**Kick-off: two-wheeled educational robot car**

Schools that teach coding to children of seven and up want a small car that pupils can program and see move. We plan 10,000 a year.

What it must do:
- Follow a black line on white paper, notice a wall between 10 cm and 2 m ahead, and be driven by radio from an Android tablet.
- Reach 0.5 m/s on a level table with 100 g of extra modules aboard.
- Keep its nose on the table when a pupil's program starts it hard or throws it into reverse.

What it must work with:
- An Arduino Nano v3, for which the lessons are written.
- Our existing sensor modules, which use 4P4C plugs on four-core cable. Leave at least six ports free.
- One 9 V block battery (6LR61), which the schools already stock. A child changes it without tools. It should last a 45-minute lesson of stop-and-go driving.

Limits:
- The finished car, loose wires included, goes into a storage pocket 200 mm long, 150 mm wide and 100 mm high.
- At most 400 g with its battery, without extra modules.
- A child will lean on the nose with 50 N, and will hold a wheel still with the power on. Neither may break it or make it dangerously hot.
- Indoor use on tables and smooth floors, with dust and hair about.
- EN 71-1 and IEC 62115.

Cost: 18 euros for parts and assembly, tooling apart.

We design, assemble and test here. Our suppliers cover machining, sheet metal, laser cutting, 3D printing, castings, plastic and rubber moulding, circuit boards, and catalogue parts.

## Design

**What keeps the nose down**

Two driven wheels and one free support let the car turn on the spot with no steering gear. The hard part is balance. With the support ahead of the axle, a hard start tries to lift it. The car rears once its acceleration exceeds g × d / h, where d is the distance of the centre of mass ahead of the axle and h is its height. So I place the heavy things first.

The axle goes 96 mm behind the front wall and the caster ball at 29 mm, which gives a 67 mm wheelbase. The motors point forward from the axle. The battery is 45 g of an estimated 350 g. A well at the rear would be easy to reach, but I put the battery under the deck with its middle 20 mm ahead of the axle. I then estimate d at about 25 mm and h at 42 mm, so the limit is 9.81 × 25 / 42 = 5.8 m/s². In the rear well the battery would sit 60 mm further back. That moves the centre of mass by 45 × 60 / 350 = 8 mm and drops the limit to 4.0 m/s². Two wheels at 0.03 N m each push with 0.06 / 0.031 = 1.9 N, or 5.5 m/s², so only the forward position holds, and by a mere 5 % on estimates. A ramped start has to give the real margin.

The battery lies flat and lengthwise. Crosswise it needs 48.5 mm, and the gearbox screws leave 45.6 mm between their ends.

**Wheels and motors**

At 18 euros I can't afford metal gearmotors with encoders. The common plastic TT gearmotor, 48:1, turns 200 rpm free at 6 V and stalls at 0.08 N m. On 62 mm wheels that is 0.65 m/s free. Drag on a loaded car is about 0.45 N, mostly the ball rubbing on its seat, or 0.007 N m per wheel. That costs 9 % of the speed and leaves 0.59 m/s. A 120:1 version would turn 80 rpm and give 0.26 m/s. The tyres slip at about 0.03 N m each, so more torque would be wasted.

With 100 g of modules aboard, each wheel carries about 1.3 N, 14 mm outside the gearbox's plain bearing, which is little for it. Two M3 screws and nuts hold each gearbox against ribs inside the side wall. Those ribs have no draft, so the axles lie level.

The hub is moulded ABS and slides onto the shaft's two flats. A held wheel puts 80 N mm on them, about 31 N on 2 × 8 mm, a mean of 2 MPa. One 2 mm tapping screw clamps the hub to the shaft's end. A moulded TPE tyre stretches 2 % over the rim and locks on a ridge, so it needs no glue.

**Fifty newtons on a 10 mm ball**

A hand above the caster puts all 50 N on the ball. The caster bracket screws up under a tongue at the front, 20 mm ahead of the ball. If that tongue carried the load, a plate only 2.7 mm thick would have to take a moment of 50 × 20 = 1,000 N mm. Instead two ribs come down from the deck and stand on wings of the bracket, in line with the ball. They take 50 / (2 × 1.3 × 10) = 1.9 MPa, and gussets brace them sideways. The tongue and screws then only keep the bracket in place.

The bracket is moulded acetal, so that the steel ball slips on its seat before it slips on the table. That saves rollers, which would collect hair. A separate polycarbonate cup keeps the ball in, and a slit lets grit out.

A hand 26 mm to one side tips the car at about 5 N. With the caster alone it would lean some 15°, until the cup's lower edge and then a line-sensing head met the table, and that head may break. So a foot hangs from each side of the nose, 3 mm above the table. Its ribs run from the outer front corner of the lip back to the front wall, and along under the wall to the shell's corner. The foot reaches 53 mm out from the line between ball and wheel, so it meets the table after 3 / 53 rad, about 3°, with the cup still 1 mm clear. Further back, a hand on the lip would tip the car over the feet onto the heads. Without the part under the shell's corner, a hand on the corner of the deck would roll the car over.

**One body to hold everything**

A printed shell of about 95 g takes some six hours. Ten thousand of them are 60,000 printer hours a year, or seven machines that never stop. Stacked laser-cut plates would need added brackets for the battery and motors. One ABS moulding replaces those, and serves the cost. It has 2.5 mm walls and ribs. A 4 mm wall would add about 50 g and use up the 400 g limit.

The mould opens vertically, and three slides make the holes in the front and sides. Openings in the deck let the tool reach the top of the tongue and the barbs of the battery hooks. The shell is 97 mm wide, which leaves 2 mm to each tyre.

Two hooks hold the battery, and a foam pad presses even the smallest 6LR61 onto them. The largest cell bends each hook by 2.9 mm over 22.5 mm. With a 1.8 mm root that is at most 1.5 × 1.8 × 2.9 / 22.5² = 1.5 % strain, and the arm's taper lowers it. The rear well stores a loop of slack lead, so the cell comes out with its plug still in.

**Electronics that survive a stall**

The control board is 72 × 80 mm, on 8 mm spacers. Ten modular sockets stand along its sides. Two serve the line and distance sensors, which leaves eight.

A used cell gives about 6.3 V at the 0.5 A of normal running, just enough for 6 V at the motors. A bipolar driver would lose two volts or more, so I use a DRV8833. It chops each motor at 1 A, and the car's software stops one that draws over 0.7 A for half a second. A 0.5 A resettable fuse backs this up, but is only sure to trip from about 1 A, so I must choose a lower rating. With both motors stalled a new battery falls to 9 − 2.1 × 2 = 4.8 V, so a booster feeds the 5 V regulator and the Nano keeps running.

Cheap infrared rangers don't reach 2 m, so an HC-SR04 looks forward over the front wall, on a small adapter board. An HC-06 module is the radio. Two reflective infrared heads hang from a board under the lip, which shares its two screws with the caster.

Motor leads arch over the sides, enter a notch and pass through forks that keep a pull off the solder tabs. Flat sensor cables use the same notches. No cable crosses a moving joint.

**Putting it together**

Inserts, foam pad and spacers go into the shell first, then the gearmotors. Ball, cup, bracket and line sensor are built as one nose unit and lifted up under the lip; the screwdriver reaches the screws from above, through the deck. The distance sensor, control board, modules and plugs follow, then the wheels, and the battery last. Wheels, boards and caster all come off again with a screwdriver, but the distance sensor covers the caster's screws and has to come off first.

**Check against the brief**

- Storage pocket: met, at 175 × 129 × 88 mm over the wire loops.
- Mass: met by estimate, 350 g.
- Speed: met by calculation, 0.59 m/s with 100 g aboard and 6 V at the motors. A nearly empty cell gives less.
- Nose down: to be tested. At 0.03 N m per wheel it holds narrowly, 5.5 against 5.8 m/s². The tyres grip harder as the nose lightens, and a hard start or a reversal can reach the current limit, 0.064 N m per wheel, where only the rotors' inertia keeps the nose down, so the motor library beneath the pupils' programs ramps starts as well as reversals, over 0.3 s from rest to full speed. That asks for 0.65 / 0.3 = 2.2 m/s² and makes the car a little less lively. Extra modules belong ahead of the axle.
- Line following: to be tested. The lenses hang 13.3 mm above the paper, near the end of their 15 mm range, so the signal is weak and the trimmer needs care. If that isn't enough, the heads must hang lower.
- Wall detection: met by the module's rating of 2 to 400 cm.
- Tablet control: to be tested.
- Nano and modules: met in sockets, with eight free ports. Of the Nano's 22 signal pins, motors, shunts, radio and the two sensors take 12. That leaves 10 for the 16 signal wires of eight ports, so a plan for sharing pins has to be worked out.
- Battery change without tools: met by the hooks; their feel is to be tested with children.
- 45-minute lesson: to be tested, and doubtful. The cell holds 550 mAh and the car draws 0.5 A, a rate at which an alkaline block gives much less than its rating. Steady driving will last well under an hour. If stop-and-go driving falls short too, I must ask the buyer before the shell's mould is ordered: may a class use a second block per lesson?
- 50 N lean: not met yet, and to be tested once the changes named here are made. The ribs are safe, and I estimate 14 MPa in the bracket. The feet meet the table before the cup or a head does. A hand on the lip's edge bends the lip and the wall behind it with at most 50 × 12 = 600 N mm. Over 20 mm of width that is 600 / (20 × 2.5² / 6) = 29 MPa, and ABS yields near 40. A foot that rubs on the table takes 0.3 × 50 × 18 = 270 N mm at its root, or 270 / (14 × 2.2² / 6) = 24 MPa. On the flat corner of the deck the hand bears 2 mm outside the foot, and the car's weight holds it down to 3.4 × 52 / 50 = 3.5 mm; on the rounded edge a hand can still roll the car over, so the feet must reach about 3 mm further out. The line sensor board ends 12 mm ahead of the feet, but the weight holds a hand down only to 3.4 × 82 / 50 = 5.6 mm. Lip and feet must therefore come some 7 mm forward, and the lip's stress be worked out again. The distance sensor stands in the hand's way, on pins that bend; it needs a holder on the deck, which isn't in the model yet.
- Held wheel: strength met at the hub; the gearbox's plastic gears and the heating, about 5 W in a motor jammed at 1 A, are to be tested with the lower fuse fitted.
- Dust and hair: to be tested. The cup clears the table by only 1.4 mm, so it will catch on mat edges.
- EN 71-1 and IEC 62115: to be tested. The distance sensor stands on its four pins alone, and they bend under a knock, which the holder must prevent too.
- Cost: not costed. Parts and assembly time have to be priced against the 18 euros before the mould is ordered. The single shell, the stock gearmotors and the glue-free tyres serve it.

design.py (build123d, millimetres) builds the pieces and their assembly, and ends with product, the parts list, where each made piece names the folder of its shop programs. Its other words: bodies: what moves as one, the first standing still; joins: how the copies of a body hold; joints: a tree, each at 0 in the pose drawn; stops: copies that meet at the end of a range; couples: gears, screws, belts and cables; rolls: how it runs on the floor; cables: drawn only; order: each copy with the way it comes from, and how far; show: about six seconds of the product at work; along: threaded on before the wire is fixed; yearly: how many are made in a year; spec: the ratings, loads, sizes and flows of such a product; drives: what moves each axis; tools: tool points with their payload. Part 1 of 2:

FILE: design.py
"""Two-wheeled educational robot car: a moulded shell, two bought 48:1 gearmotors, a ball caster, a distance sensor and a line sensor."""
from functools import cache
from math import acos, cos, degrees, pi, radians, sin, tan

from build123d import *

# The front wall stands at y = 0 and the car drives toward -y. Left is -x.

DRAFT = 0.6
SLOPE = tan(radians(DRAFT))
SIDES = (-1, 1)
BASE = (Align.CENTER, Align.CENTER, Align.MIN)
HANG = (Align.CENTER, Align.CENTER, Align.MAX)
M3_HOLE, NUT_AF, NUT_H = 3.2, 5.5, 2.4
TAPPING_PILOT, TAPPING_HOLE = 1.5, 2.2  # a pilot hole widens to 1.7 at its mouth
INSERT_D, INSERT_L, INSERT_BOSS_D = 4, 4, 8  # M3 heat-set insert
PCB = 1.6

# ---------------------------------------------------------------- shell
SHELL_W, WALL, CORNER_R, EDGE_R = 97, 2.5, 4.2, 3.5
SHELL_L = 152
DECK_Z, RIM_Z, SKIRT_Z = 55, 21, 18.4
CEILING_Z = DECK_Z - WALL
SKIRT_RAMP = (52, 60)  # the side walls deepen here to carry the gearboxes
FRONT_HOLES_X, FRONT_HOLES_Z = (5, 9.5, 21.3, 31.5), 46.4
SLOT_X, SLOT_Z, SLOT_L, SLOT_H = 26.2, 34, 12.5, 3
WINDOW_W, WINDOW_TOP, WINDOW_R = 32, 41, 5
LIP_W, LIP_T, LIP_REACH, LIP_BAY_W, LIP_BAY_REACH = 73.5, 2.7, 12, 29, 4.5
LIP_TOP, LIP_EDGE_R = RIM_Z + LIP_T, 0.9
TONGUE_W, TONGUE_Y = 27, 14.3
RIB_T, HATCH_W, WEB_DROP = 1.5, 33.8, 1.8
NOSE_RIB_X = HATCH_W / 2 + RIB_T - 0.3
STAY_X, STAY_Y, FIN_T = 19.2, (24, 36), 1.3  # where the nose ribs stand on the caster's wings; a deep rib's thickness at its tip
FOOT_Z = 3  # two feet stop a leaning nose before the caster's cup or a line head meets the table
FOOT_RIBS = [(31.5, FIN_T, -11, 1.8), (30, 9, -8.7, -7.4), (38, 14, 0.3, 2.2)]  # of each foot: middle x, width, and both ends in y
LIP_SCREWS = [(s * 9.5, 9) for s in SIDES]
NOSE_PEGS, NOSE_PEG_D, NOSE_PEG_DEPTH = [(0, 5), (0, 11.5)], 2, 1.6  # they locate caster and line sensor under the tongue
NOTCH_X, NOTCH_Y, NOTCH_EDGE_R = 38.5, (47, 90), 0.9
NOTCH_Z = 46
CABLE_SLOT_Y, CABLE_SLOT = 33, (32, 10)  # passes a 4P4C plug
LEAD_D, GRIP_X, GRIP_Y, GRIP_Z = 1.5, 34, 50.2, 48.6
WELL_Y, WELL_EDGE_R = 122, 3
WELL_FLOOR_Z = SKIRT_Z + WALL
LEAD_GAP_X, LEAD_GAP_W, LEAD_GAP_Y, LEAD_GAP_Z = 16.5, 16, 112, 45  # passes the battery snap or its plug
SLACK_R, SLACK_Z, SLACK_SHIFT = 10, 38.5, 4  # the battery lead's loop in the well: it lets the plug and the cell come out

# ---------------------------------------------------------------- battery: flat under the deck, between the motors and ahead of the axle
CELL_L, CELL_H, CELL_T, CELL_STUD_H, CELL_STUD_PITCH = 48.5, 26.5, 17.5, 2.1, 12.7  # the largest IEC 6LR61; the smallest is 2 less each way
CELL_Y, CELL_Z, SNAP_W, SNAP_ROOM = 76, 30, 25, 4.7
CRADLE_X, CRADLE_Y = CELL_H / 2 + 0.1, (CELL_Y - CELL_L / 2 - 0.3, CELL_Y + CELL_L / 2 + SNAP_ROOM)
CRADLE_LEAD_IN, CRADLE_GAP, CRADLE_GUIDE_L, CRADLE_STOP_W, CRADLE_RIB_PITCH = 0.8, 18, 10, 16, 28
HOOK_W, HOOK_ROOT_T, HOOK_BARB, HOOK_HEAD = 12, 1.8, 3.1, 5  # the largest cell bends each hook by 2.9, a strain of 1.2 %
HOOK_X = CELL_H / 2 + 0.2
CELL_PAD, PAD_SEAT = (16, 20, 8), 0.5  # foam, as sold

# ---------------------------------------------------------------- wheels
AXLE_Y, WHEEL_R, WHEEL_X = 96, 31, 57.5
TYRE_W, TYRE_CROWN, TREAD_RIBS, TREAD_DEPTH = 14, 1.6, 76, 0.5
TREAD_SEAM = 0.5
RIM_R, RIM_W, RIM_T = 27.6, 14, 1.7
RIDGE_W, RIDGE_H, TYRE_STRETCH = 3, 0.8, 0.5
WEB_T, SPOKES, SPOKE_W, NAVE_D, NAVE_L, NAVE_GAP = 2, 6, 6, 9.4, 12.2, 1

# ---------------------------------------------------------------- TT gearmotor: x toward the motor, z along the axle toward the wheel
GEARBOX_X = 35
CASE_W, CASE_HALF, CASE_WALL, CASE_TAIL, CASE_NOSE = 22.5, 9.4, 1.2, -11.3, 24.7
CASE_ROOF = CASE_HALF - CASE_WALL
NECK_END, NECK_R, NECK_HALF = 36, 11.2, 8.75
MOUNT_X, MOUNT_PITCH, MOUNT_D = 20.4, 17.5, 3.1  # the hole pattern of a TT gearmotor
MOUNT_HOLES = [(MOUNT_X, s * MOUNT_PITCH / 2) for s in SIDES]
CASE_SCREWS, CASE_SCREW_SEAT = [(21.4, s * 4.4) for s in SIDES], 5
PEGS, PEG_D = [(-8.2, s * 8.2) for s in SIDES], 1.8
LUG_X, LUG_L, LUG_W, LUG_H = 30.5, 3.6, 4.6, 0.9
BEARING_D, JOURNAL_D, NUB_D, NUB_H = 9.6, 7, 4, 1.9
SHAFT_D, SHAFT_AF = 5.4, 3.7  # the double-D shaft of a TT gearmotor
SHOULDER_Z, SHAFT_END = CASE_HALF + 0.5, 18.4
SHAFT_SEAT_Z = GEARBOX_X + SHAFT_END - WHEEL_X  # in the wheel
PIN_D, PIN_L, PIN_Z, GEAR_BORE = 2, 16, -6.6, 2.2
PIN_STOP_Z = PIN_Z + PIN_L + 0.3
PRESS = 0.02  # interference of a pin, shaft or plug in plastic
MOUNT_SEAT_X = 47.8

# Gears: teeth, profile shift, addendum in modules, tooth thinning. 24/8 x 36/9 x 30/15 x 30/15 = 48.
MODULE, PRESSURE_ANGLE = 0.5, radians(20)
PINION, CROWN_TEETH = (8, 0.4, 0.8, 0), 24
FAST_PINION, FAST_WHEEL = (9, 0.4, 0.85, 0), (36, -0.4, 1, 0.1)
SLOW_PINION, SLOW_WHEEL = (15, 0.25, 0.95, 0.03), (30, -0.25, 1, 0.07)
LAY_X = MODULE * (SLOW_PINION[0] + SLOW_WHEEL[0]) / 2
CROWN_R, CROWN_ROOT_Z, CROWN_TOOTH_H = (5.7, 6.9), -2.75, 1
CROWN_Z, FIRST_Z, SECOND_Z, OUTPUT_Z = -4.2, -1.2, 3, 5.45
GEAR_FACE, END_PLAY, STACK_TOP = 2.1, 0.1, 7.85
PINION_X, PINION_L = 15.4, 4.4

# 130-size motor and its strap
MOTOR_D, MOTOR_AF, MOTOR_L, CAP_L, MOTOR_SHAFT_D, MOTOR_SHAFT_L = 20, 15, 25, 4.5, 2, 9.5
MOTOR_NOSE_D, MOTOR_TAIL_D = 6, 10
MOTOR_X = CASE_NOSE + 0.1
TAB_OFFSET, TAB_BACK, TAB_REACH = 6.2, 22, 10.5
STRAP_T, STRAP_W, STRAP_R, STRAP_GAP, STRAP_BAR, STRAP_EYE = 1.2, 9.4, 2.3, 8.65, 3, 5
STRAP_L = STRAP_T + MOTOR_X + MOTOR_L - LUG_X + STRAP_BAR + 0.05

# ---------------------------------------------------------------- caster
CASTER_Y, BALL_D = 29, 10
CUP_D, CUP_BORE, CUP_Z, CUP_MOUTH, CUP_SLIT = 12.6, 10.3, 1.4, 8, 1
CUP_BOSS_X, CUP_BOSS_D, CUP_BOSS_Z, CUP_WEB_Z = 8.5, 4.6, 2.8, 3.9
PLATE_Z, PLATE_T, PLATE_Y = 15, 2, (3, 38)
WING_X, BEAM_Y, BEAM_T, BEAM_Z = 22, 7.6, 1.8, (11.8, 10.6)
CHEEK_X, CHEEK_T, CHEEK_Z, CHEEK_R = 12.4, 1.9, 3, 4

# ---------------------------------------------------------------- boards, each in its own coordinates: (x, y, angle) for a part
STANDOFF_H, STANDOFF_AF = 8, 4.7
CONTROL_W, CONTROL_L, CONTROL_Y, CONTROL_Z = 72, 80, 79, DECK_Z + STANDOFF_H
CONTROL_HOLES = [(a * 32, b * 36) for a in SIDES for b in SIDES]  # on the 8 mm toy-brick grid
PORT_PITCH = 12.2
PORTS = [(-CONTROL_W / 2, (2 - k) * PORT_PITCH, 90) for k in range(5)] + [(CONTROL_W / 2, (k - 2) * PORT_PITCH, -90) for k in range(5)]
MOTOR_SOCKETS = [(s * 3.6, -36, 0) for s in SIDES]
NANO_AT, RADIO_AT, BRIDGE_AT = (-12.5, 17.5, 0), (14.75, 15.5, 0), (0, -16, 90)
SWITCH_AT, INLET_AT = (4, 32, 0), (LEAD_GAP_X, CONTROL_L / 2, 0)

MODULE_W = 24
LINE_Y, LINE_Z, LINE_EARS = (-23, 40), RIM_Z - PCB, (27.4, 2, 16)
HEAD_X, HEAD_Y = 8.3, -14.5
HEADS_AT = [(s * HEAD_X, HEAD_Y, 0) for s in SIDES]
TRIMMER_AT, LINE_JACK_AT = (0, -18.5, 0), (0, LINE_Y[1], 0)

ADAPTER_Y = (-17, 24.5)
ADAPTER_SCREWS = [(s * 5, 20) for s in SIDES]  # long screws: their ends hang behind the middle holes of the front wall
ADAPTER_JACK_AT, SONAR_AT = (0, 14.5, 0), (0, -3.5, 0)

# ---------------------------------------------------------------- bought electric parts, and the leads of each: (x, y)
PITCH = 2.54
JACK_W, JACK_L, JACK_H, PLUG_Z = 10.2, 13, 14.4, 6  # 4P4C modular socket
PLUG_W, PLUG_H, PLUG_IN, PLUG_OUT = 7.6, 6.6, 10.9, 1.4
JACK_LEADS = [((k - 1.5) * PITCH / 2, -10.5 + k % 2 * PITCH) for k in range(4)]
JACK_PEGS, JACK_PEG_HOLE = [(s * 3, -4) for s in SIDES], 2.1
ROW_LEADS = [((k - 1.5) * PITCH, 0) for k in range(4)]
NANO_ROW, NANO_PINS = 15.24, 15
NANO_LEADS = [(s * NANO_ROW / 2, s * (k - 7) * PITCH) for s in (1, -1) for k in range(NANO_PINS)]
NANO_TAILS = [(x + (-1) ** k * 1.8, y) for k, (x, y) in enumerate(NANO_LEADS)]  # the sockets' solder tails, left and right in turn
BRIDGE_PITCH, BRIDGE_SPAN = 0.65, 6.4  # HTSSOP-16
PH_LEADS, PH_PLUG_TOP = [(-1, 0), (1, 0)], 8  # JST PH, 2 mm pitch
SWITCH_LEADS, SWITCH_THROW = [(0, 4.7), (0, 0), (0, -4.7)], 3
INLET_LEADS, INLET_Z = [(0, -13.2), (0, -7.2)], 6.3  # 5.5 x 2.1 barrel socket
HEAD_LEADS = [(-1.27, -2.75), (1.27, -2.75), (1.27, 2.75), (-1.27, 2.75)]  # TCRT5000, from the side of its lenses: cathode, anode, collector, emitter
HEAD_PEGS, HEAD_PEG_D = [(s * 2.2, 0) for s in SIDES], 1.2
HEAD_PEG_HOLE, HEAD_PEG_HOLE_X = 2.5, 1.9  # the land pattern of a TCRT5000
TRIMMER_LEADS = [(-1.27, -1.1), (0, 1.1), (1.27, -1.1)]
LEAD_HOLE, POWER_HOLE, SOCKET_H = 0.9, 1.6, 3.5
HEADER_PIN, HEADER_PIN_L, HEADER_HOLE = 0.64, 6, 1.1  # the square pin of a 2.54 mm header
CONTACT_GAP = HEADER_PIN - 2 * PRESS  # between a socket's contact springs
RADIO_W, RADIO_L, RADIO_SOCKET_Y, RADIO_FOOT = 15.5, 37.5, (-10, -1.5), (8, 2.5)
SONAR_W, SONAR_H, SONAR_T, SONAR_AHEAD, SONAR_LIFT = 45, 20, 1.4, 3.8, 0.3  # HC-SR04
CAN_D, CAN_L, CAN_PITCH, MESH_D = 16, 12, 26, 12.8


# ================================================================ shared sketches and tools
def turned(place, point):
    """Where a lead of a part lies on its board."""
    x, y, angle = place
    c, s = cos(radians(angle)), sin(radians(angle))
    return x + c * point[0] - s * point[1], y + s * point[0] + c * point[1]


def leads_of(places, leads):
    return [turned(place, lead) for place in places for lead in leads]


def outline(corners, plane=Plane.XY):
    """A polygon through (u, v) or (u, v, radius) corners."""
    with BuildSketch() as sketch:
        Polygon(*[c[:2] for c in corners], align=None)
        for u, v, radius in (c for c in corners if len(c) == 3):
            fillet(sketch.vertices().sort_by_distance((u, v, 0))[0], radius)
    face = sketch.face()
    return plane * (face if face.normal_at().Z > 0 else -face)


def both_sides(half):
    """The corners of an outline that is symmetric about u = 0."""
    return half + [(-u, *rest) for u, *rest in reversed(half)]


def panel(width, y0, y1, radius, z=0):
    return outline(both_sides([(width / 2, y0, radius), (width / 2, y1, radius)]), Plane.XY.offset(z))


def flatted(d, across, plane=Plane.XY):
    """A circle with two flats."""
    with BuildSketch(plane) as sketch:
        Circle(d / 2)
        Rectangle(2 * d, across, mode=Mode.INTERSECT)
    return sketch.sketch


def drafted_post(d, z0, z1, at=(0, 0)):
    """A round boss or core, d across at its free end z1, growing toward z0."""
    height = abs(z1 - z0)
    plane = Plane((*at, z0), z_dir=(0, 0, 1 if z1 > z0 else -1))
    return Solid.make_cone(d / 2 + height * SLOPE, d / 2, height, plane)


def fin(width, y0, y1, z, x=0):
    """A rib that hangs from the ceiling down to z, where it has this outline."""
    with BuildPart() as rib:
        extrude(Pos(X=x) * panel(width, y0, y1, 0.4, z), CEILING_Z - z + 0.2, taper=-DRAFT)
    return rib.part


def teeth(gear, z, phase=0):
    """An involute gear's section at height z, with one tooth at the angle phase."""
    count, shift, addendum, thinning = gear
    pitch_r = MODULE * count / 2
    base_r, tip_r, root_r = pitch_r * cos(PRESSURE_ANGLE), pitch_r + MODULE * (addendum + shift), pitch_r - MODULE * (1.25 - shift)
    thickness = MODULE * (pi / 2 + 2 * shift * tan(PRESSURE_ANGLE)) - thinning
    start_r = max(base_r, root_r)
    radii = [start_r + (tip_r - start_r) * f for f in (0, 0.15, 0.4, 0.7, 1)]

    def flank(r, tooth, side):
        angle = acos(min(1, base_r / r))
        half = thickness / 2 / pitch_r + tan(PRESSURE_ANGLE) - PRESSURE_ANGLE - tan(angle) + angle
        return Vector(r, 0, z).rotate(Axis.Z, phase + 360 * tooth / count + side * degrees(half))

    edges = []
    for k in range(count):
        edges += [Edge.make_spline([flank(r, k, side) for r in radii]) for side in SIDES]
        edges.append(Edge.make_line(flank(tip_r, k, -1), flank(tip_r, k, 1)))
        edges.append(Edge.make_line(flank(root_r, k, 1), flank(root_r, k + 1, -1)))
        if root_r < start_r:
            edges += [Edge.make_line(flank(root_r, k, side), flank(start_r, k, side)) for side in SIDES]
    return Face(Wire(edges))


# ================================================================ shell
FRONT = Plane.XZ.offset(1)


@cache
def shell_room():
    """The hollow under the deck."""
    with BuildPart() as room:
        extrude(panel(SHELL_W - 2 * WALL, WALL, WELL_Y - WALL, CORNER_R - WALL, SKIRT_Z), CEILING_Z - SKIRT_Z, taper=DRAFT)
        fillet(room.edges().group_by(Axis.Z)[-1], EDGE_R - WALL)
        # the well's front wall blends into its floor
        wall_y, top = WELL_Y - WALL, SKIRT_Z + 2 * WELL_EDGE_R
        blend = [(wall_y - 1, SKIRT_Z - 1), (WELL_Y + 1, SKIRT_Z - 1), (WELL_Y + 1, SKIRT_Z), (wall_y, SKIRT_Z, WELL_EDGE_R), (wall_y - 0.2, top), (wall_y - 1, top)]
        extrude(outline(blend, Plane.YZ), SHELL_W / 2 - CORNER_R - 0.2, both=True)
        # a shallow seat locates the cell's pad
        width, length = (size + 1 for size in CELL_PAD[:2])
        extrude(panel(width, CELL_Y - length / 2, CELL_Y + length / 2, 0.5, CEILING_Z), PAD_SEAT, taper=5)
    return room.part


@cache
def shell_relief():
    """What is taken off the front half of the rim."""
    corners = [(-200, -50), (SKIRT_RAMP[1], -50), (SKIRT_RAMP[1], SKIRT_Z), (SKIRT_RAMP[0], RIM_Z), (-200, RIM_Z)]
    with BuildPart() as relief:
        extrude(outline(corners, Plane.YZ), 200, both=True)
    return relief.part


def web_wedge(s, flank, edge, z, depth):
    """The wedge by which one face of a web sinks below z toward the rear. Its flank runs between two values of x."""
    def section(y, drop):
        return outline([(s * flank[0], z), (s * edge, z), (s * (edge - 0.05), z - drop), (s * flank[1], z - drop)], Plane.XZ.offset(-y))

    with BuildPart() as wedge:
        loft([section(WALL + 1, 0.2), section(TONGUE_Y, depth)], ruled=True)
    return wedge.part


@cache
def shell_openings():
    """The two cable notches, the hatch through which the tongue is moulded and its screws are driven, and the openings for the battery."""
    with BuildPart() as openings:
        for s in SIDES:
            corners = [(s * NOTCH_X, NOTCH_Y[0], 2), (s * 60, NOTCH_Y[0], 2), (s * 60, NOTCH_Y[1], 2), (s * NOTCH_X, NOTCH_Y[1], 2)]
            extrude(outline(corners, Plane.XY.offset(DECK_Z + 1)), NOTCH_Z - DECK_Z - 1, taper=2)
        # the hatch lies behind the distance sensor
        extrude(panel(HATCH_W, WALL, TONGUE_Y + 0.7, 0.5, DECK_Z + 1), LIP_TOP - DECK_Z - 1, taper=DRAFT)
        # the webs between tongue and ribs sink away, and only their last half millimetre rises into the window's corners
        add([web_wedge(s, (TONGUE_W / 2, TONGUE_W / 2 + 2.4), HATCH_W / 2 - 0.4, LIP_TOP, WEB_DROP) for s in SIDES])
        # a window over each hook's barb, and the way of the battery lead into the well
        for s in SIDES:
            window = panel(HOOK_BARB + 0.4, CELL_Y - HOOK_W / 2 - 0.8, CELL_Y + HOOK_W / 2 + 0.8, 0.3, CELL_Z)
            extrude(Pos(X=s * (HOOK_X - HOOK_BARB / 2 - 0.2)) * window, DECK_Z + 1 - CELL_Z, taper=-DRAFT)
        extrude(Pos(X=LEAD_GAP_X) * panel(LEAD_GAP_W, LEAD_GAP_Y, WELL_Y + 4, 2, DECK_Z + 1), LEAD_GAP_Z - DECK_Z - 1, taper=2)
    return openings.part


def cell_cradle():
    """A fence round the cell and its snap, open at the hooks and at the snap's lead. The cell goes in from below."""
    front, back = CRADLE_Y
    lean = (CEILING_Z - CELL_Z) * SLOPE

    def plan(more, z):
        return panel(2 * (CRADLE_X + more), front - more, back + more, 0.5 + more, z)

    guide_y = CELL_Y + CRADLE_GAP / 2
    with BuildPart() as cradle:
        extrude(plan(lean + FIN_T, CELL_Z), CEILING_Z - CELL_Z + 0.2, taper=-DRAFT)
        loft([plan(lean + CRADLE_LEAD_IN, CELL_Z), plan(lean, CELL_Z + 2), plan(0, CEILING_Z + 0.2)], ruled=True, mode=Mode.SUBTRACT)
        for s in SIDES:
            for y0, y1 in ((guide_y - CRADLE_GAP, guide_y), (guide_y + CRADLE_GUIDE_L, back + 5)):
                gap = Pos(X=s * (CRADLE_STOP_W / 2 + CRADLE_X)) * panel(2 * CRADLE_X, y0, y1, 1, CELL_Z - 1)
                extrude(gap, CEILING_Z - CELL_Z + 2, taper=DRAFT, mode=Mode.SUBTRACT)
        # with the cell out, the line sensor's plug comes back through this notch
        notch = both_sides([(PLUG_W / 2 + 1, CELL_Z - 1), (PLUG_W / 2 + 0.8, RIM_Z + JACK_H, 1.5)])
        extrude(Pos(Y=front) * outline(notch, Plane.XZ), 3, both=True, mode=Mode.SUBTRACT)
        # two ribs stop the cell just past the hooks' catch, and a third backs the rear stop
        for s in SIDES:
            y = CELL_Y + s * CRADLE_RIB_PITCH / 2
            add(fin(2 * CRADLE_X + FIN_T, y - FIN_T / 2, y + FIN_T / 2, CELL_Z + CELL_T + 0.4))
        add(fin(FIN_T, back + 0.6, back + 5.5, CELL_Z + CELL_T / 2))
    return cradle.part


def cell_hook(s):
    """A tapered arm with a square barb under the cell. A thumb on its ramp frees the cell."""
    tip, foot, top = HOOK_X - HOOK_BARB, CELL_Z - HOOK_HEAD, CEILING_Z + 0.2
    side = [(tip - 0.3, top), (tip, CELL_Z), (tip, CELL_Z - 0.4), (HOOK_X + 0.2, foot), (HOOK_X + FIN_T - 0.1, foot), (HOOK_X + FIN_T, CELL_Z),
            (HOOK_X + HOOK_ROOT_T + 0.25, CEILING_Z, 1), (HOOK_X + HOOK_ROOT_T + 2, CEILING_Z), (HOOK_X + HOOK_ROOT_T + 2, top)]
    with BuildPart() as hook:
        extrude(Pos(Y=CELL_Y) * outline([(s * x, *rest) for x, *rest in side], Plane.XZ), HOOK_W, both=True)
        add(fin(4 * HOOK_X, CELL_Y - HOOK_W / 2, CELL_Y + HOOK_W / 2, foot), mode=Mode.INTERSECT)
    return hook.part


@cache
def front_holes():
    """Eight holes, two slots and the window of the front wall."""
    with BuildSketch(FRONT) as sketch:
        with Locations([(s * x, FRONT_HOLES_Z) for x in FRONT_HOLES_X for s in SIDES]):
            Circle(M3_HOLE / 2)
        with Locations([(s * SLOT_X, SLOT_Z) for s in SIDES]):
            SlotOverall(SLOT_L, SLOT_H)
        add(outline(both_sides([(WINDOW_W / 2, LIP_TOP), (WINDOW_W / 2, WINDOW_TOP, WINDOW_R)])))
    return sketch.sketch


@cache
def side_holes(s, outer_x=SHELL_W):
    """The hole for a wheel's nave, the seat of the gearbox's nub and its two spot-faced screw holes."""
    inner_x = GEARBOX_X + CASE_HALF - 1
    across = lambda x, y, z: Plane((s * x, y, z), z_dir=(s, 0, 0))
    with BuildPart() as holes:
        with Locations(across(inner_x, AXLE_Y, WHEEL_R)):
            Cylinder(NAVE_D / 2 + NAVE_GAP, outer_x - inner_x, align=BASE)
        with Locations(across(inner_x, AXLE_Y - LAY_X, WHEEL_R)):
            Cylinder(NUB_D / 2 + 0.1, outer_x - inner_x, align=BASE)
        for x, y in MOUNT_HOLES:
            with Locations(across(inner_x, AXLE_Y - x, WHEEL_R + y)):
                Cylinder(M3_HOLE / 2, outer_x - inner_x, align=BASE)
            with Locations(across(MOUNT_SEAT_X, AXLE_Y - x, WHEEL_R + y)):
                Cylinder(2.95, outer_x - MOUNT_SEAT_X, align=BASE)
    return holes.part


def make_shell():
    with BuildPart() as shell:
        extrude(panel(SHELL_W, 0, SHELL_L, CORNER_R, SKIRT_Z), DECK_Z - SKIRT_Z, taper=DRAFT)
        fillet(shell.edges().group_by(Axis.Z)[-1], EDGE_R)
        add(shell_room(), mode=Mode.SUBTRACT)
        add(shell_relief(), mode=Mode.SUBTRACT)

        # lip, with a bay for the line sensor
        bay = LIP_BAY_W / 2
        lip = [(bay - 0.5, -LIP_BAY_REACH, 2), (bay + 1.5, -LIP_REACH, 4.5), (LIP_W / 2, -LIP_REACH, 5.5), (LIP_W / 2, 1)]
        with BuildPart() as shelf:
            extrude(outline(both_sides(lip), Plane.XY.offset(RIM_Z)), LIP_T)
            fillet(shelf.edges().group_by(Axis.Z)[-1].filter_by_position(Axis.Y, -LIP_REACH - 1, 0), LIP_EDGE_R)

        # feet under the lip's outer corners, which run on under the front wall to the shell's corners
        for s in SIDES:
            for x, width, y0, y1 in FOOT_RIBS:
                extrude(Pos(X=s * x) * panel(width, y0, y1, 0.4, FOOT_Z), RIM_Z - FOOT_Z + 0.2, taper=-DRAFT)

        # the hatch hollows this block into the tongue for line sensor and caster, and two ribs that run back to stand on the caster's wings
        plan = both_sides([(NOSE_RIB_X, 1.5), (NOSE_RIB_X, WALL + 1), (NOSE_RIB_X + RIB_T, TONGUE_Y), (STAY_X + FIN_T, STAY_Y[0]), (STAY_X + FIN_T, STAY_Y[1], 0.4),
                           (STAY_X, STAY_Y[1], 0.4), (STAY_X, STAY_Y[0]), (NOSE_RIB_X - 0.1, TONGUE_Y, 1)])
        extrude(outline(plan, Plane.XY.offset(RIM_Z)), CEILING_Z - RIM_Z + 0.2, taper=-DRAFT)
        for s in SIDES:
            gusset = [(s * (STAY_X + 0.6), RIM_Z + 6), (s * (STAY_X + 9), CEILING_Z + 0.2), (s * (STAY_X + 0.6), CEILING_Z + 0.2)]
            with BuildPart():
                extrude(Pos(Y=CASTER_Y) * outline(gusset, Plane.XZ), FIN_T + 2, both=True)
                add(fin(SHELL_W, CASTER_Y + 1, CASTER_Y + 1 + FIN_T, RIM_Z + 5), mode=Mode.INTERSECT)
        add([web_wedge(s, (LINE_EARS[0] / 2 + 0.3, LINE_EARS[0] / 2 + 2.3), NOSE_RIB_X - 0.1, RIM_Z, WEB_DROP + 0.6) for s in SIDES])

        # ribs on which the gearboxes seat; their faces have no draft, so that the axles lie level
        for y, width, foot in ((AXLE_Y - MOUNT_X, 6.5, SKIRT_Z), (AXLE_Y - LAY_X, 6.5, WHEEL_R - 3.5), (AXLE_Y + 7.5, 1.5, WHEEL_R + 7)):
            rib = [(y - width / 2, foot), (y + width / 2, foot), (y + width / 2 + 0.4, CEILING_Z + 0.5), (y - width / 2 - 0.4, CEILING_Z + 0.5)]
            for s in SIDES:
                extrude(outline(rib, Plane.YZ.offset(s * (GEARBOX_X + CASE_HALF))), s * 2.2)

        # forks that pinch the motor leads, so that a pull does not reach the solder tabs
        gap, tip = LEAD_D / 2 - 0.1, GRIP_Z - 3
        fork = both_sides([(2.7, CEILING_Z), (2.5, tip), (gap + 0.6, tip), (gap + 0.04, tip + 1), (gap, GRIP_Z + LEAD_D + 0.3)])
        for s in SIDES:
            with BuildPart():
                extrude(outline(fork, Plane.YZ.offset(s * GRIP_X).shift_origin((s * GRIP_X, GRIP_Y, 0))), RIB_T, both=True)
                extrude(Pos(X=s * GRIP_X) * panel(RIB_T, GRIP_Y - 4, GRIP_Y + 4, 0.5, CEILING_Z), tip - CEILING_Z, taper=DRAFT, mode=Mode.INTERSECT)

        # bosses for the sensor adapter's inserts
        add([drafted_post(INSERT_BOSS_D - 0.5, CEILING_Z, DECK_Z - INSERT_L - 0.5, at) for at in ADAPTER_SCREWS])

        # rear well, for the power plug's lead and spare cables
        extrude(panel(SHELL_W - 2 * WALL, WELL_Y, SHELL_L - WALL, 2, DECK_Z + 1), WELL_FLOOR_Z - DECK_Z - 1, taper=DRAFT, mode=Mode.SUBTRACT)
        add([cell_cradle(), *[cell_hook(s) for s in SIDES]])

        add(shell_openings(), mode=Mode.SUBTRACT)
        for s in SIDES:
            rim = shell.edges().filter_by_position(Axis.Y, NOTCH_Y[0] - 1, NOTCH_Y[1] + 1).filter_by_position(Axis.Z, DECK_Z - 0.01, DECK_Z + 0.01)
            fillet([e for e in rim if s * e.center().X > NOTCH_X - 1], NOTCH_EDGE_R)
        extrude(front_holes(), -WALL - 2, mode=Mode.SUBTRACT)
        add([side_holes(s) for s in SIDES], mode=Mode.SUBTRACT)
        with BuildSketch(Plane.XY.offset(DECK_Z)):
            with Locations([(x, CONTROL_Y + y) for x, y in CONTROL_HOLES]):
                Circle(M3_HOLE / 2)
            with Locations((0, CABLE_SLOT_Y)):
                RectangleRounded(*CABLE_SLOT, 3)
        extrude(amount=-WALL, mode=Mode.SUBTRACT)
        with Locations([(x, y, RIM_Z) for x, y in LIP_SCREWS]):
            Cylinder(M3_HOLE / 2, LIP_T, align=BASE, mode=Mode.SUBTRACT)
        with Locations([(x, y, RIM_Z) for x, y in NOSE_PEGS]):
            Cylinder(NOSE_PEG_D / 2 + 0.1, NOSE_PEG_DEPTH, align=BASE, mode=Mode.SUBTRACT)
        with Locations([(x, y, DECK_Z) for x, y in ADAPTER_SCREWS]):
            Cylinder(INSERT_D / 2, INSERT_L + 1, align=HANG, mode=Mode.SUBTRACT)
    return shell.part


# ================================================================ wheel: z along the axle, outward; z = 0 is the middle of the tread
def ridge(r):
    return [(r, -RIDGE_W / 2), (r + RIDGE_H, -RIDGE_W / 2 + 0.4), (r + RIDGE_H, RIDGE_W / 2 - 0.4), (r, RIDGE_W / 2)]


def make_wheel_hub():
    half, inner_r, lean = RIM_W / 2, RIM_R - RIM_T, RIM_W * SLOPE
    section = [(0, -NAVE_L), (NAVE_D / 2, -NAVE_L), (NAVE_D / 2 + 0.15, 0, 0.8), (inner_r, 0, 0.8), (inner_r + lean, -half), (RIM_R - 0.4, -half), (RIM_R - lean, -half + 0.8),
               *ridge(RIM_R), (RIM_R - lean, half - 0.8), (RIM_R - 0.4, half), (inner_r + lean, half), (inner_r, WEB_T, 0.8),
               (6.4, WEB_T, 0.6), (6, WEB_T + 3), (4.6, WEB_T + 3), (4.3, WEB_T), (2.4, WEB_T), (2.3, SHAFT_SEAT_Z + WEB_T), (0, SHAFT_SEAT_Z + WEB_T)]
    with BuildPart() as hub:
        revolve(outline(section, Plane.XZ), Axis.Z)
        # six spokes, each with a rib behind it
        with BuildSketch() as windows:
            Circle(inner_r - 2.5)
            Circle(9.5, mode=Mode.SUBTRACT)
            with PolarLocations(inner_r / 2, SPOKES):
                Rectangle(inner_r, SPOKE_W, mode=Mode.SUBTRACT)
            fillet(windows.vertices(), 1.5)
        extrude(amount=WEB_T, mode=Mode.SUBTRACT)
        with BuildSketch():
            with PolarLocations((inner_r + NAVE_D / 2) / 2, SPOKES):
                Rectangle(inner_r - NAVE_D / 2 + 1, 1.2)
        extrude(amount=-3)
        # the flats of the TT shaft drive this seat, and the wheel screw clamps its floor to the shaft's end
        ease = 2 * (NAVE_L + SHAFT_SEAT_Z) * SLOPE
        loft([flatted(SHAFT_D + more, SHAFT_AF + more, Plane.XY.offset(z)) for z, more in ((-NAVE_L, ease - PRESS), (SHAFT_SEAT_Z, -PRESS))], ruled=True, mode=Mode.SUBTRACT)
        with Locations((0, 0, -NAVE_L)):
            Cone(SHAFT_D / 2 + 0.4, SHAFT_AF / 2 - 0.2, 1, align=BASE, mode=Mode.SUBTRACT)
        Cylinder(TAPPING_HOLE / 2, NAVE_L, align=HANG, mode=Mode.SUBTRACT)
    return hub.part


def make_tyre():
    half, bore, shoulder = TYRE_W / 2, RIM_R - TYRE_STRETCH, WHEEL_R - TYRE_CROWN
    groove_angle = 0.4 * 360 / TREAD_RIBS
    with BuildPart(mode=Mode.PRIVATE) as groove:
        with BuildSketch(Plane.XZ):
            with BuildLine():
                floor = [(shoulder - TREAD_DEPTH - 0.3, -half - 0.3), (WHEEL_R - TREAD_DEPTH, 0), (shoulder - TREAD_DEPTH - 0.3, half + 0.3)]
                ThreePointArc(floor)
                Polyline(floor[0], (WHEEL_R + 1, -half - 0.3), (WHEEL_R + 1, half + 0.3), floor[2])
            make_face()
            Rectangle(4 * WHEEL_R, TREAD_SEAM, mode=Mode.SUBTRACT)  # the seam runs on through the grooves
        revolve(axis=Axis.Z, revolution_arc=groove_angle)
    with BuildPart() as tyre:
        with BuildSketch(Plane.XZ) as section:
            with BuildLine():
                Polyline((shoulder, -half), (bore, -half), *ridge(bore), (bore, half), (shoulder, half))
                ThreePointArc((shoulder, half), (WHEEL_R, 0), (shoulder, -half))
            make_face()
            fillet(section.vertices().group_by(Axis.X)[-1], 1)
        revolve(axis=Axis.Z)
        with PolarLocations(0, TREAD_RIBS, 180 / TREAD_RIBS - groove_angle / 2):
            add(groove.part, mode=Mode.SUBTRACT)
    return tyre.part


# ================================================================ bought: the TT gearmotor's gearbox
def gear_room(lean):
    """Half the outline of the room for the gears, which passes the screw bosses and the peg bosses."""
    side, nose, tail = CASE_W / 2 - CASE_WALL - lean, CASE_NOSE - CASE_WALL - lean, CASE_TAIL + CASE_WALL + lean
    throat, screw, mount, peg = 2.4 - lean, 19.4 - lean, 17.8 - lean, 6.2 - lean
    return [(nose, throat), (screw, throat, 1.9), (screw, 5.4 - lean / 2), (mount, 6.8 - lean / 2, 1.5), (mount, side, 0.6), (-peg, side, 0.6), (-peg, peg, 2), (tail, peg, 0.6)]


@cache
def case_blank():
    """What the two halves share. The seam is z = 0, the outside is +z."""
    half = CASE_W / 2
    mirrored = lambda corners: corners + [(u, -v, *rest) for u, v, *rest in reversed(corners)]
    with BuildPart() as pocket:
        extrude(flatted(MOTOR_D + 0.1, MOTOR_AF + 0.1, Plane.YZ.offset(CASE_NOSE - 1)), NECK_END)
        split(bisect_by=Plane((CASE_NOSE, 0, 0), z_dir=(1, 0, -SLOPE)))
    with BuildPart() as case:
        extrude(outline(mirrored([(CASE_NOSE, half, 1.2), (CASE_TAIL, half, 3.6)])), CASE_HALF, taper=DRAFT)
        fillet(case.edges().group_by(Axis.Z)[-1], 0.6)
        with BuildPart():
            extrude(flatted(2 * NECK_R, 2 * NECK_HALF, Plane.YZ.offset(CASE_NOSE - 1.1)), NECK_END - CASE_NOSE + 1.1)
            split(bisect_by=Plane.XY)
            split(bisect_by=Plane((NECK_END - 0.01, 0, 0), z_dir=(-1, 0, -SLOPE)))
        add(pocket.part, mode=Mode.SUBTRACT)
        loft([outline(mirrored(gear_room(z * SLOPE)), Plane.XY.offset(z)) for z in (0, CASE_ROOF)], ruled=True, mode=Mode.SUBTRACT)
        with Locations(Plane.YZ.offset(CASE_NOSE - 1.8)):
            Cylinder(MOTOR_NOSE_D / 2 + 0.05, 3, align=BASE, mode=Mode.SUBTRACT)
        # tail tab, and the lug for the strap
        extrude(outline(mirrored([(CASE_TAIL + 0.5, 2.6), (CASE_TAIL - 5, 2.6, 1)])), CASE_WALL)
        with Locations((CASE_TAIL - 2.5, 0)):
            Cylinder(1.4, CASE_WALL, align=BASE, mode=Mode.SUBTRACT)
        lug = [(LUG_X, NECK_HALF), (LUG_X + LUG_L, NECK_HALF), (LUG_X + 1.4, NECK_HALF + LUG_H), (LUG_X, NECK_HALF + LUG_H)]
        extrude(outline(lug, Plane.XZ), LUG_W / 2, both=True)
    return case.part


def make_outer_gearcase():
    thrust_z = STACK_TOP + END_PLAY
    with BuildPart() as case:
        add(case_blank())
        # plain bearing of the output shaft
        add(drafted_post(BEARING_D, CASE_HALF, thrust_z))
        add(drafted_post(JOURNAL_D + 0.1, thrust_z, CASE_HALF), mode=Mode.SUBTRACT)
        with Locations((0, 0, thrust_z)):
            Cone(JOURNAL_D / 2 + 0.4, JOURNAL_D / 2 + 0.1, 0.3, align=BASE, mode=Mode.SUBTRACT)
        # seat of the lay pin; its nub locates the gearbox in the shell
        with Locations((LAY_X, 0, thrust_z)):
            Cylinder(NUB_D / 2, CASE_HALF + NUB_H - thrust_z, align=BASE)
        chamfer(case.edges().group_by(Axis.Z)[-1], 0.4)
        with Locations((LAY_X, 0, thrust_z)):
            Cylinder(PIN_D / 2 + 0.03, PIN_Z + PIN_L + 0.1 - thrust_z, align=BASE, mode=Mode.SUBTRACT)
            Cone(PIN_D / 2 + 0.33, PIN_D / 2 + 0.03, 0.3, align=BASE, mode=Mode.SUBTRACT)
        with Locations(PEGS):
            Cylinder(PEG_D / 2, 2.5, align=HANG)
        chamfer(case.edges().group_by(Axis.Z)[0], 0.3)
        add([drafted_post(2.2, CASE_HALF, CASE_WALL, at) for at in PEGS], mode=Mode.SUBTRACT)
        add([drafted_post(TAPPING_HOLE - 0.2, 0, CASE_ROOF, at) for at in CASE_SCREWS], mode=Mode.SUBTRACT)
        add([drafted_post(MOUNT_D, 0, CASE_HALF, at) for at in MOUNT_HOLES], mode=Mode.SUBTRACT)
    return case.part


def make_inner_gearcase():
    with BuildPart() as case:
        add(case_blank())
        # posts that hold the two pins and carry the gears
        for x, gear_z in ((0, FIRST_Z), (LAY_X, CROWN_Z)):
            top = END_PLAY - gear_z
            add(drafted_post(4.4, CASE_ROOF, top, (x, 0)))
            with Locations((x, 0, top)):
                Cylinder((PIN_D - PRESS) / 2, -PIN_Z - top, align=BASE, mode=Mode.SUBTRACT)
                Cone(PIN_D / 2 + 0.3, (PIN_D - PRESS) / 2, 0.3, align=BASE, mode=Mode.SUBTRACT)
        add([drafted_post(5.8, CASE_ROOF, CASE_SCREW_SEAT - CASE_WALL, at) for at in CASE_SCREWS])
        add([drafted_post(3.95, CASE_HALF, CASE_SCREW_SEAT, at) for at in CASE_SCREWS], mode=Mode.SUBTRACT)
        add([drafted_post(TAPPING_HOLE - 0.1, 0, CASE_SCREW_SEAT, at) for at in CASE_SCREWS], mode=Mode.SUBTRACT)
        add([drafted_post(MOUNT_D, 0, CASE_HALF, at) for at in MOUNT_HOLES], mode=Mode.SUBTRACT)
        add([drafted_post(PEG_D, 0, CASE_ROOF, at) for at in PEGS], mode=Mode.SUBTRACT)
    return case.part


def make_motor_pinion():
    with BuildPart() as gear:
        extrude(teeth(PINION, 0, 180 / PINION[0]), PINION_L, dir=(0, 0, 1))
        Cylinder((MOTOR_SHAFT_D - PRESS) / 2, PINION_L, align=BASE, mode=Mode.SUBTRACT)
        Cone(MOTOR_SHAFT_D / 2 + 0.2, (MOTOR_SHAFT_D - PRESS) / 2, 0.3, align=BASE, mode=Mode.SUBTRACT)
    return gear.part


def make_crown_gear():
    disc_t, height = CROWN_ROOT_Z - CROWN_Z, SECOND_Z - END_PLAY - CROWN_Z
    with BuildPart(mode=Mode.PRIVATE) as tooth:
        # a face-gear tooth: its flanks lie flatter toward the rim
        sections = zip(CROWN_R, ((0.34, 0.16), (0.76, 0.11)))
        loft([outline(both_sides([(root, disc_t), (tip, disc_t + CROWN_TOOTH_H)]), Plane.YZ.offset(r)) for r, (root, tip) in sections])
    with BuildPart() as gear:
        Cylinder(CROWN_R[1] + 0.1, disc_t, align=BASE)
        with PolarLocations(0, CROWN_TEETH):
            add(tooth.part)
        extrude(teeth(FAST_PINION, disc_t, 180), FIRST_Z + GEAR_FACE + 0.4 - CROWN_ROOT_Z, dir=(0, 0, 1))
        Cylinder(1.78, height, align=BASE)
        Cylinder(GEAR_BORE / 2, height, align=BASE, mode=Mode.SUBTRACT)
    return gear.part


def compound_gear(wheel, height, toward):
    """A wheel and a 15-tooth pinion in one piece; both mesh on the side at the angle toward."""
    with BuildPart() as gear:
        extrude(teeth(wheel, 0, toward + 180 / wheel[0]), GEAR_FACE, dir=(0, 0, 1))
        extrude(teeth(SLOW_PINION, GEAR_FACE, toward), height - GEAR_FACE, dir=(0, 0, 1))
        Cylinder(GEAR_BORE / 2, height, align=BASE, mode=Mode.SUBTRACT)
        Cone(GEAR_BORE / 2 + 0.3, GEAR_BORE / 2, 0.3, align=BASE, mode=Mode.SUBTRACT)
    return gear.part


def make_first_gear():
    return compound_gear(FAST_WHEEL, OUTPUT_Z - END_PLAY - FIRST_Z, 0)


def make_second_gear():
    return compound_gear(SLOW_WHEEL, STACK_TOP - SECOND_Z, 180)


def make_output_gear():
    face, shoulder, end = STACK_TOP - OUTPUT_Z, SHOULDER_Z - OUTPUT_Z, SHAFT_END - OUTPUT_Z
    step = PIN_STOP_Z - OUTPUT_Z
    with BuildPart() as gear:
        add(drafted_post(JOURNAL_D - 0.1, face, shoulder))
        chamfer(gear.edges().group_by(Axis.Z)[-1], 0.3)
        extrude(flatted(SHAFT_D, SHAFT_AF, Plane.XY.offset(shoulder)), end - shoulder)
        chamfer(gear.edges().group_by(Axis.Z)[-1], 0.3)
        extrude(teeth(SLOW_WHEEL, 0, 180 / SLOW_WHEEL[0]), face, dir=(0, 0, 1))
        # the step between pilot hole and bore keeps the pin in its post
        add(drafted_post(TAPPING_PILOT, end, step), mode=Mode.SUBTRACT)
        add(drafted_post(GEAR_BORE - 0.1, 0, step), mode=Mode.SUBTRACT)
        Cone(GEAR_BORE / 2 + 0.3, GEAR_BORE / 2, 0.3, align=BASE, mode=Mode.SUBTRACT)
    return gear.part


STRAP_OUTSIDE = [(STRAP_GAP + STRAP_T, 0, STRAP_R + STRAP_T), (STRAP_GAP + STRAP_T + STRAP_L * SLOPE, STRAP_L)]


def make_motor_strap():
    """A clear band: its back lies on z = 0 and its legs rise along z, their eyes over the lugs."""
    inside = [(STRAP_GAP + STRAP_L * SLOPE, STRAP_L), (STRAP_GAP, STRAP_T, STRAP_R)]
    with BuildPart() as strap:
        extrude(outline(both_sides(STRAP_OUTSIDE + inside), Plane.XZ), STRAP_W, both=True)
        extrude(panel(4 * STRAP_GAP, -STRAP_W / 2, STRAP_W / 2, 1), STRAP_L, taper=DRAFT, mode=Mode.INTERSECT)
        with BuildSketch():
            Circle(MOTOR_TAIL_D / 2 + 2.4)
            Rectangle(2 * (STRAP_GAP - STRAP_R) - 0.1, 2 * MOTOR_TAIL_D, mode=Mode.INTERSECT)
        extrude(amount=STRAP_T)
        Cylinder(MOTOR_TAIL_D / 2 + 0.1, STRAP_T, align=BASE, mode=Mode.SUBTRACT)
        with Locations((0, 0, STRAP_L - STRAP_BAR)):
            Box(4 * STRAP_GAP, STRAP_EYE, STRAP_EYE, align=HANG, mode=Mode.SUBTRACT)
    return strap.part


# ================================================================ caster: the ball's centre is over the origin, the floor is z = 0
def make_caster_bracket():
    top, outer = PLATE_Z + PLATE_T, CHEEK_X + CHEEK_T
    front, back = (y - CASTER_Y for y in PLATE_Y)
    screws = [(x, y - CASTER_Y) for x, y in LIP_SCREWS]
    lean = (PLATE_Z - CHEEK_Z) * SLOPE
    with BuildPart() as bracket:
        cheek = [(front, top), (front, PLATE_Z - 1), (-CHEEK_R + 1, CHEEK_Z, CHEEK_R), (CHEEK_R, CHEEK_Z, CHEEK_R), (back, PLATE_Z - 1), (back, top)]
        extrude(outline(cheek, Plane.YZ), outer + 1, both=True)
        arch = [(outer, top), (outer, PLATE_Z), (outer - lean, CHEEK_Z, 0.7), (CHEEK_X + lean, CHEEK_Z, 0.7), (CHEEK_X, PLATE_Z)]
        extrude(outline(both_sides(arch), Plane.XZ), 2 * CASTER_Y, both=True, mode=Mode.INTERSECT)
        # two wings take the ball's load to the shell's nose ribs, and two beams stiffen the plate between them
        near, far = (y - CASTER_Y for y in STAY_Y)
        extrude(panel(2 * WING_X, near - 1, back, 1.5, PLATE_Z), PLATE_T)
        for s in SIDES:
            seat = [(STAY_X - 0.4, top), (STAY_X - 0.3, RIM_Z), (STAY_X + FIN_T + 0.15, RIM_Z), (WING_X - 0.9, RIM_Z + 1.2), (WING_X - 0.3, RIM_Z + 1.2), (WING_X - 0.2, top)]
            with BuildPart():
                extrude(outline([(s * x, z) for x, z in seat], Plane.XZ), CASTER_Y, both=True)
                extrude(panel(4 * WING_X, near + 1, far - 1, 1, top), RIM_Z, taper=DRAFT, mode=Mode.INTERSECT)
        for y, reach, flat, z in ((-BEAM_Y, CHEEK_X + 1, CHEEK_X + 1, BEAM_Z[0]), (BEAM_Y, WING_X - 2, CUP_D / 2, BEAM_Z[1])):
            with BuildPart():
                extrude(Pos(Y=y) * outline(both_sides([(reach, PLATE_Z), (flat, z)]), Plane.XZ), BEAM_T, both=True)
                extrude(panel(4 * WING_X, y - BEAM_T / 2, y + BEAM_T / 2, 0.5, PLATE_Z), z - PLATE_Z, taper=DRAFT, mode=Mode.INTERSECT)
        # bosses under the lip, each with an insert, and pegs that pass through the line sensor into the tongue
        with Locations([(x, y, top) for x, y in screws]):
            Cylinder(INSERT_BOSS_D / 2, LINE_Z - top, align=BASE)
            Cylinder(INSERT_D / 2, 10, mode=Mode.SUBTRACT)
        add([drafted_post(NOSE_PEG_D - 0.1, top, RIM_Z + NOSE_PEG_DEPTH - 0.2, (x, y - CASTER_Y)) for x, y in NOSE_PEGS])
        chamfer(bracket.edges().group_by(Axis.Z)[-1], 0.4)
        # hollow post: it centres the cup, and the ball turns on its acetal seat
        add(drafted_post(CUP_BORE - 0.2, PLATE_Z, BALL_D - 0.6))
        add(drafted_post(6.6, top, BALL_D + 1.7), mode=Mode.SUBTRACT)
        with Locations((0, 0, BALL_D / 2 - 0.1)):
            Sphere(BALL_D / 2 + 0.1, mode=Mode.SUBTRACT)
        with Locations([(s * CUP_BOSS_X, 0, PLATE_Z) for s in SIDES]):
            Cylinder(TAPPING_HOLE / 2, PLATE_T, align=BASE, mode=Mode.SUBTRACT)
    return bracket.part


def make_caster_cup():
    centre = BALL_D / 2
    with BuildPart() as cup:
        add(drafted_post(CUP_D - 0.1, PLATE_Z, CUP_Z))
        fillet(cup.edges().group_by(Axis.Z)[0], 0.6)
        for s in SIDES:
            add(drafted_post(CUP_BOSS_D, PLATE_Z, CUP_BOSS_Z, (s * CUP_BOSS_X, 0)))
        # webs tie the bosses to the cup and reach the bracket's cheeks
        for reach, width, z in ((CUP_BOSS_X, 3, CUP_BOSS_Z), (CHEEK_X - 0.1, 1.8, CUP_WEB_Z)):
            extrude(panel(2 * reach, -width / 2, width / 2, 0.5, PLATE_Z), z - PLATE_Z, taper=DRAFT)
        # the ball drops in from above and is kept by the rim
        add(drafted_post(CUP_BORE, PLATE_Z, centre), mode=Mode.SUBTRACT)
        with Locations((0, 0, centre)):
            Sphere(CUP_BORE / 2, arc_size2=0, align=HANG, mode=Mode.SUBTRACT)
        Cylinder(CUP_MOUTH / 2, centre, align=BASE, mode=Mode.SUBTRACT)
        # slit that lets grit fall out
        slit = [(CUP_SLIT / 2 + 0.12, CUP_Z), (CUP_SLIT / 2, PLATE_Z - 2)]
        extrude(outline(both_sides(slit), Plane.XZ), CUP_D, mode=Mode.SUBTRACT)
        add([drafted_post(TAPPING_PILOT, PLATE_Z, PLATE_Z - 9.5, (s * CUP_BOSS_X, 0)) for s in SIDES], mode=Mode.SUBTRACT)
    return cup.part


# ================================================================ circuit boards
CONTROL_OUTLINE = both_sides([(CONTROL_W / 2, -CONTROL_L / 2, 3), (CONTROL_W / 2, CONTROL_L / 2, 3)])
ADAPTER_OUTLINE = both_sides([(MODULE_W / 2, ADAPTER_Y[0], 2), (MODULE_W / 2, ADAPTER_Y[1], 2)])
# Each head's inner peg passes a hole; the hole of its outer peg is open to the board's edge
HEAD_PEG_HOLES = [(s * (HEAD_X - HEAD_PEG_HOLE_X), HEAD_Y) for s in SIDES]
PEG_NOTCH_X, PEG_NOTCH_Y, PEG_NOTCH_R = HEAD_X + HEAD_PEG_HOLE_X - HEAD_PEG_HOLE / 2, [HEAD_Y + s * HEAD_PEG_HOLE / 2 for s in SIDES], 1.2
PEG_NOTCH = [(MODULE_W / 2, PEG_NOTCH_Y[0]), *[(PEG_NOTCH_X, y, PEG_NOTCH_R) for y in PEG_NOTCH_Y], (MODULE_W / 2, PEG_NOTCH_Y[1])]
LINE_OUTLINE = both_sides([(MODULE_W / 2, LINE_Y[0], 2.5), *PEG_NOTCH, (MODULE_W / 2, LINE_EARS[1] - 2, 1), (LINE_EARS[0] / 2, LINE_EARS[1], 1),
                           (LINE_EARS[0] / 2, LINE_EARS[2], 1), (MODULE_W / 2, LINE_EARS[2] + 2, 1), (MODULE_W / 2, LINE_Y[1], 2)])

def bare_board(corners, holes):
    with BuildPart() as board:
        with BuildSketch():
            add(outline(corners))
            for d, places in holes.items():
                with Locations(places):
                    Circle(d / 2, mode=Mode.SUBTRACT)
        extrude(amount=PCB)
    return board.part


def make_control_board():
    leads = leads_of(PORTS, JACK_LEADS) + leads_of(MOTOR_SOCKETS, PH_LEADS)
    headers = leads_of([NANO_AT], NANO_LEADS) + leads_of([RADIO_AT], ROW_LEADS)
    power = leads_of([SWITCH_AT], SWITCH_LEADS) + leads_of([INLET_AT], INLET_LEADS)
    return bare_board(CONTROL_OUTLINE, {M3_HOLE: CONTROL_HOLES, JACK_PEG_HOLE: leads_of(PORTS, JACK_PEGS), LEAD_HOLE: leads, HEADER_HOLE: headers, POWER_HOLE: power})


def make_line_sensor_board():
    leads = leads_of([LINE_JACK_AT], JACK_LEADS) + leads_of(HEADS_AT, HEAD_LEADS) + leads_of([TRIMMER_AT], TRIMMER_LEADS)
    pegs = leads_of([LINE_JACK_AT], JACK_PEGS) + NOSE_PEGS
    return bare_board(LINE_OUTLINE, {M3_HOLE: LIP_SCREWS, JACK_PEG_HOLE: pegs, HEAD_PEG_HOLE: HEAD_PEG_HOLES, LEAD_HOLE: leads})


def make_sonar_adapter_board():
    return bare_board(ADAPTER_OUTLINE, {M3_HOLE: ADAPTER_SCREWS, JACK_PEG_HOLE: leads_of([ADAPTER_JACK_AT], JACK_PEGS),
                                        LEAD_HOLE: leads_of([ADAPTER_JACK_AT], JACK_LEADS), HEADER_HOLE: leads_of([SONAR_AT], ROW_LEADS)})


# ================================================================ bought: fasteners
def pan_screw(d, length, head_d, head_h, point):
    """A cross-recessed pan head screw; the shank points to -z."""
    r = head_d / 2
    section = [(0, -length), (point[0] / 2, -length), (d / 2, point[1] - length), (d / 2, 0), (r, 0), (r, 0.8 * head_h, 0.55 * head_h), (0.3 * r, head_h), (0, head_h)]
    with BuildPart() as screw:
        revolve(outline(section, Plane.XZ), Axis.Z)
        for plane in (Plane.XZ, Plane.YZ):
            extrude(outline(both_sides([(0.15 * d, 0.3 * head_h), (0.55 * d, head_h + 0.1)]), plane), 0.11 * d, both=True, mode=Mode.SUBTRACT)
    return screw.part


def make_m3_screw(length):
    return pan_screw(3, length, 5.6, 2.4, (2.3, 0.36))


def make_tapping_screw():
    return pan_screw(2, 10, 3.8, 1.66, (0.4, 1.6))


def make_nut():
    with BuildPart() as nut:
        with BuildSketch():
            RegularPolygon(NUT_AF / 2, 6, major_radius=False)
        extrude(amount=NUT_H)
        revolve(outline([(1.5, 0), (2.7, 0), (3.3, 0.35), (3.3, NUT_H - 0.35), (2.7, NUT_H), (1.5, NUT_H)], Plane.XZ), Axis.Z, mode=Mode.INTERSECT)
    return nut.part


def make_insert():
    with BuildPart() as insert:
        Cylinder(INSERT_D / 2, INSERT_L, align=HANG)
        Cylinder(1.5, INSERT_L, align=HANG, mode=Mode.SUBTRACT)
    return insert.part


def make_standoff():
    with BuildPart() as standoff:
        with BuildSketch():
            RegularPolygon(STANDOFF_AF / 2, 6, major_radius=False, rotation=30)
            Circle(1.5, mode=Mode.SUBTRACT)
        extrude(amount=STANDOFF_H)
    return standoff.part


def knurl(d, z):
    """Twelve straight ridges. They stand 0.1 proud and cut their own grooves in the plastic; a third of that height is drawn."""
    with BuildSketch(Plane.XY.offset(z)) as ridges:
        with PolarLocations(d / 2 - 0.12, 12):
            RegularPolygon(0.155, 4)
    return ridges.sketch


def make_gear_pin():
    with BuildPart() as pin:
        Cylinder(PIN_D / 2, PIN_L, align=BASE)
        chamfer(pin.edges().filter_by(GeomType.CIRCLE), 0.2)
        extrude(knurl(PIN_D, 0.3), 1.6)
    return pin.part


def make_ball():
    with BuildPart() as ball:
        Sphere(BALL_D / 2)
    return ball.part


# ================================================================ bought: the gearmotor's motor, shaft along +z from the front face
def make_motor_can():
    length = MOTOR_L - CAP_L
    with BuildPart() as can:
        extrude(flatted(MOTOR_D, MOTOR_AF), -length)
        fillet(can.edges().group_by(Axis.Z)[-1], 0.8)
        Cylinder(MOTOR_NOSE_D / 2, 1.6, align=BASE)
        with Locations((0, 0, -1)):  # the bore between the two ferrite magnets
            Cylinder(6.8, length, align=HANG, mode=Mode.SUBTRACT)
        Cylinder(MOTOR_SHAFT_D / 2 + 0.02, 10, mode=Mode.SUBTRACT)
        # on each round side: a lance that stops the magnets, and a crimp that holds the end cap
        for z, size in ((-2.6, (1.6, 2.6, 1.8)), (-length, (1.6, 3, 3.6))):
            with Locations([(s * MOTOR_D / 2, 0, z) for s in SIDES]):
                Box(*size, mode=Mode.SUBTRACT)
    return can.part


def make_motor_end_cap():
    with BuildPart() as cap:
        extrude(flatted(MOTOR_D, MOTOR_AF, Plane.XY.offset(-MOTOR_L)), CAP_L)
        fillet(cap.edges().group_by(Axis.Z)[0], 1.5)
        with Locations((0, 0, -MOTOR_L)):
            Cylinder(MOTOR_TAIL_D / 2, 2, align=HANG)
            Cylinder(MOTOR_SHAFT_D / 2 + 0.02, 10, mode=Mode.SUBTRACT)
        with Locations((0, 0, 1 - MOTOR_L)):
            Cylinder(5, CAP_L, align=BASE, mode=Mode.SUBTRACT)
        with Locations([(s * MOTOR_D / 2, 0, CAP_L - MOTOR_L) for s in SIDES]):
            Box(1.6, 3, 2 * CAP_L, mode=Mode.SUBTRACT)
        # two leaf brushes, which end outside as the solder tabs
        with Locations([(s * 2.35, 0, -TAB_BACK) for s in SIDES]):
            Box(0.2, 11, 1.6)
        with Locations([(s * TAB_OFFSET, -TAB_REACH, -TAB_BACK) for s in SIDES]):
            Box(1.6, 4, 0.4, align=(Align.CENTER, Align.MIN, Align.CENTER))
    return cap.part


def make_motor_rotor():
    with BuildPart() as rotor:
        with BuildSketch(Plane.XY.offset(-16)):  # three wound poles
            Circle(6.4)
            with PolarLocations(5.5, 3):
                Rectangle(6, 1.6, mode=Mode.SUBTRACT)
        extrude(amount=12)
        with Locations((0, 0, -16)):  # commutator
            Cylinder(2.2, 7.8, align=HANG)
        with Locations((0, 0, -1.2)):
            Cylinder(1.8, 3, align=HANG)
        with Locations((0, 0, MOTOR_SHAFT_L)):
            Cylinder(MOTOR_SHAFT_D / 2, MOTOR_SHAFT_L + MOTOR_L + 3, align=HANG)
        extrude(knurl(MOTOR_SHAFT_D, MOTOR_SHAFT_L - 0.6), -3.2)
    return rotor.part


# ================================================================ bought: board parts, standing on z = 0 with their leads below
def leads(places, d=0.6, length=PCB + 1.2):
    return [Solid.make_cylinder(d / 2, length, Plane((x, y, -length))) for x, y in places]


def header_pins(places, z0, z1, size=HEADER_PIN):
    return [Solid.make_box(size, size, z1 - z0, Plane((x - size / 2, y - size / 2, z0))) for x, y in places]


def block(width, y0, y1, z0, z1):
    return Solid.make_box(width, y1 - y0, z1 - z0, Plane((-width / 2, y0, z0)))
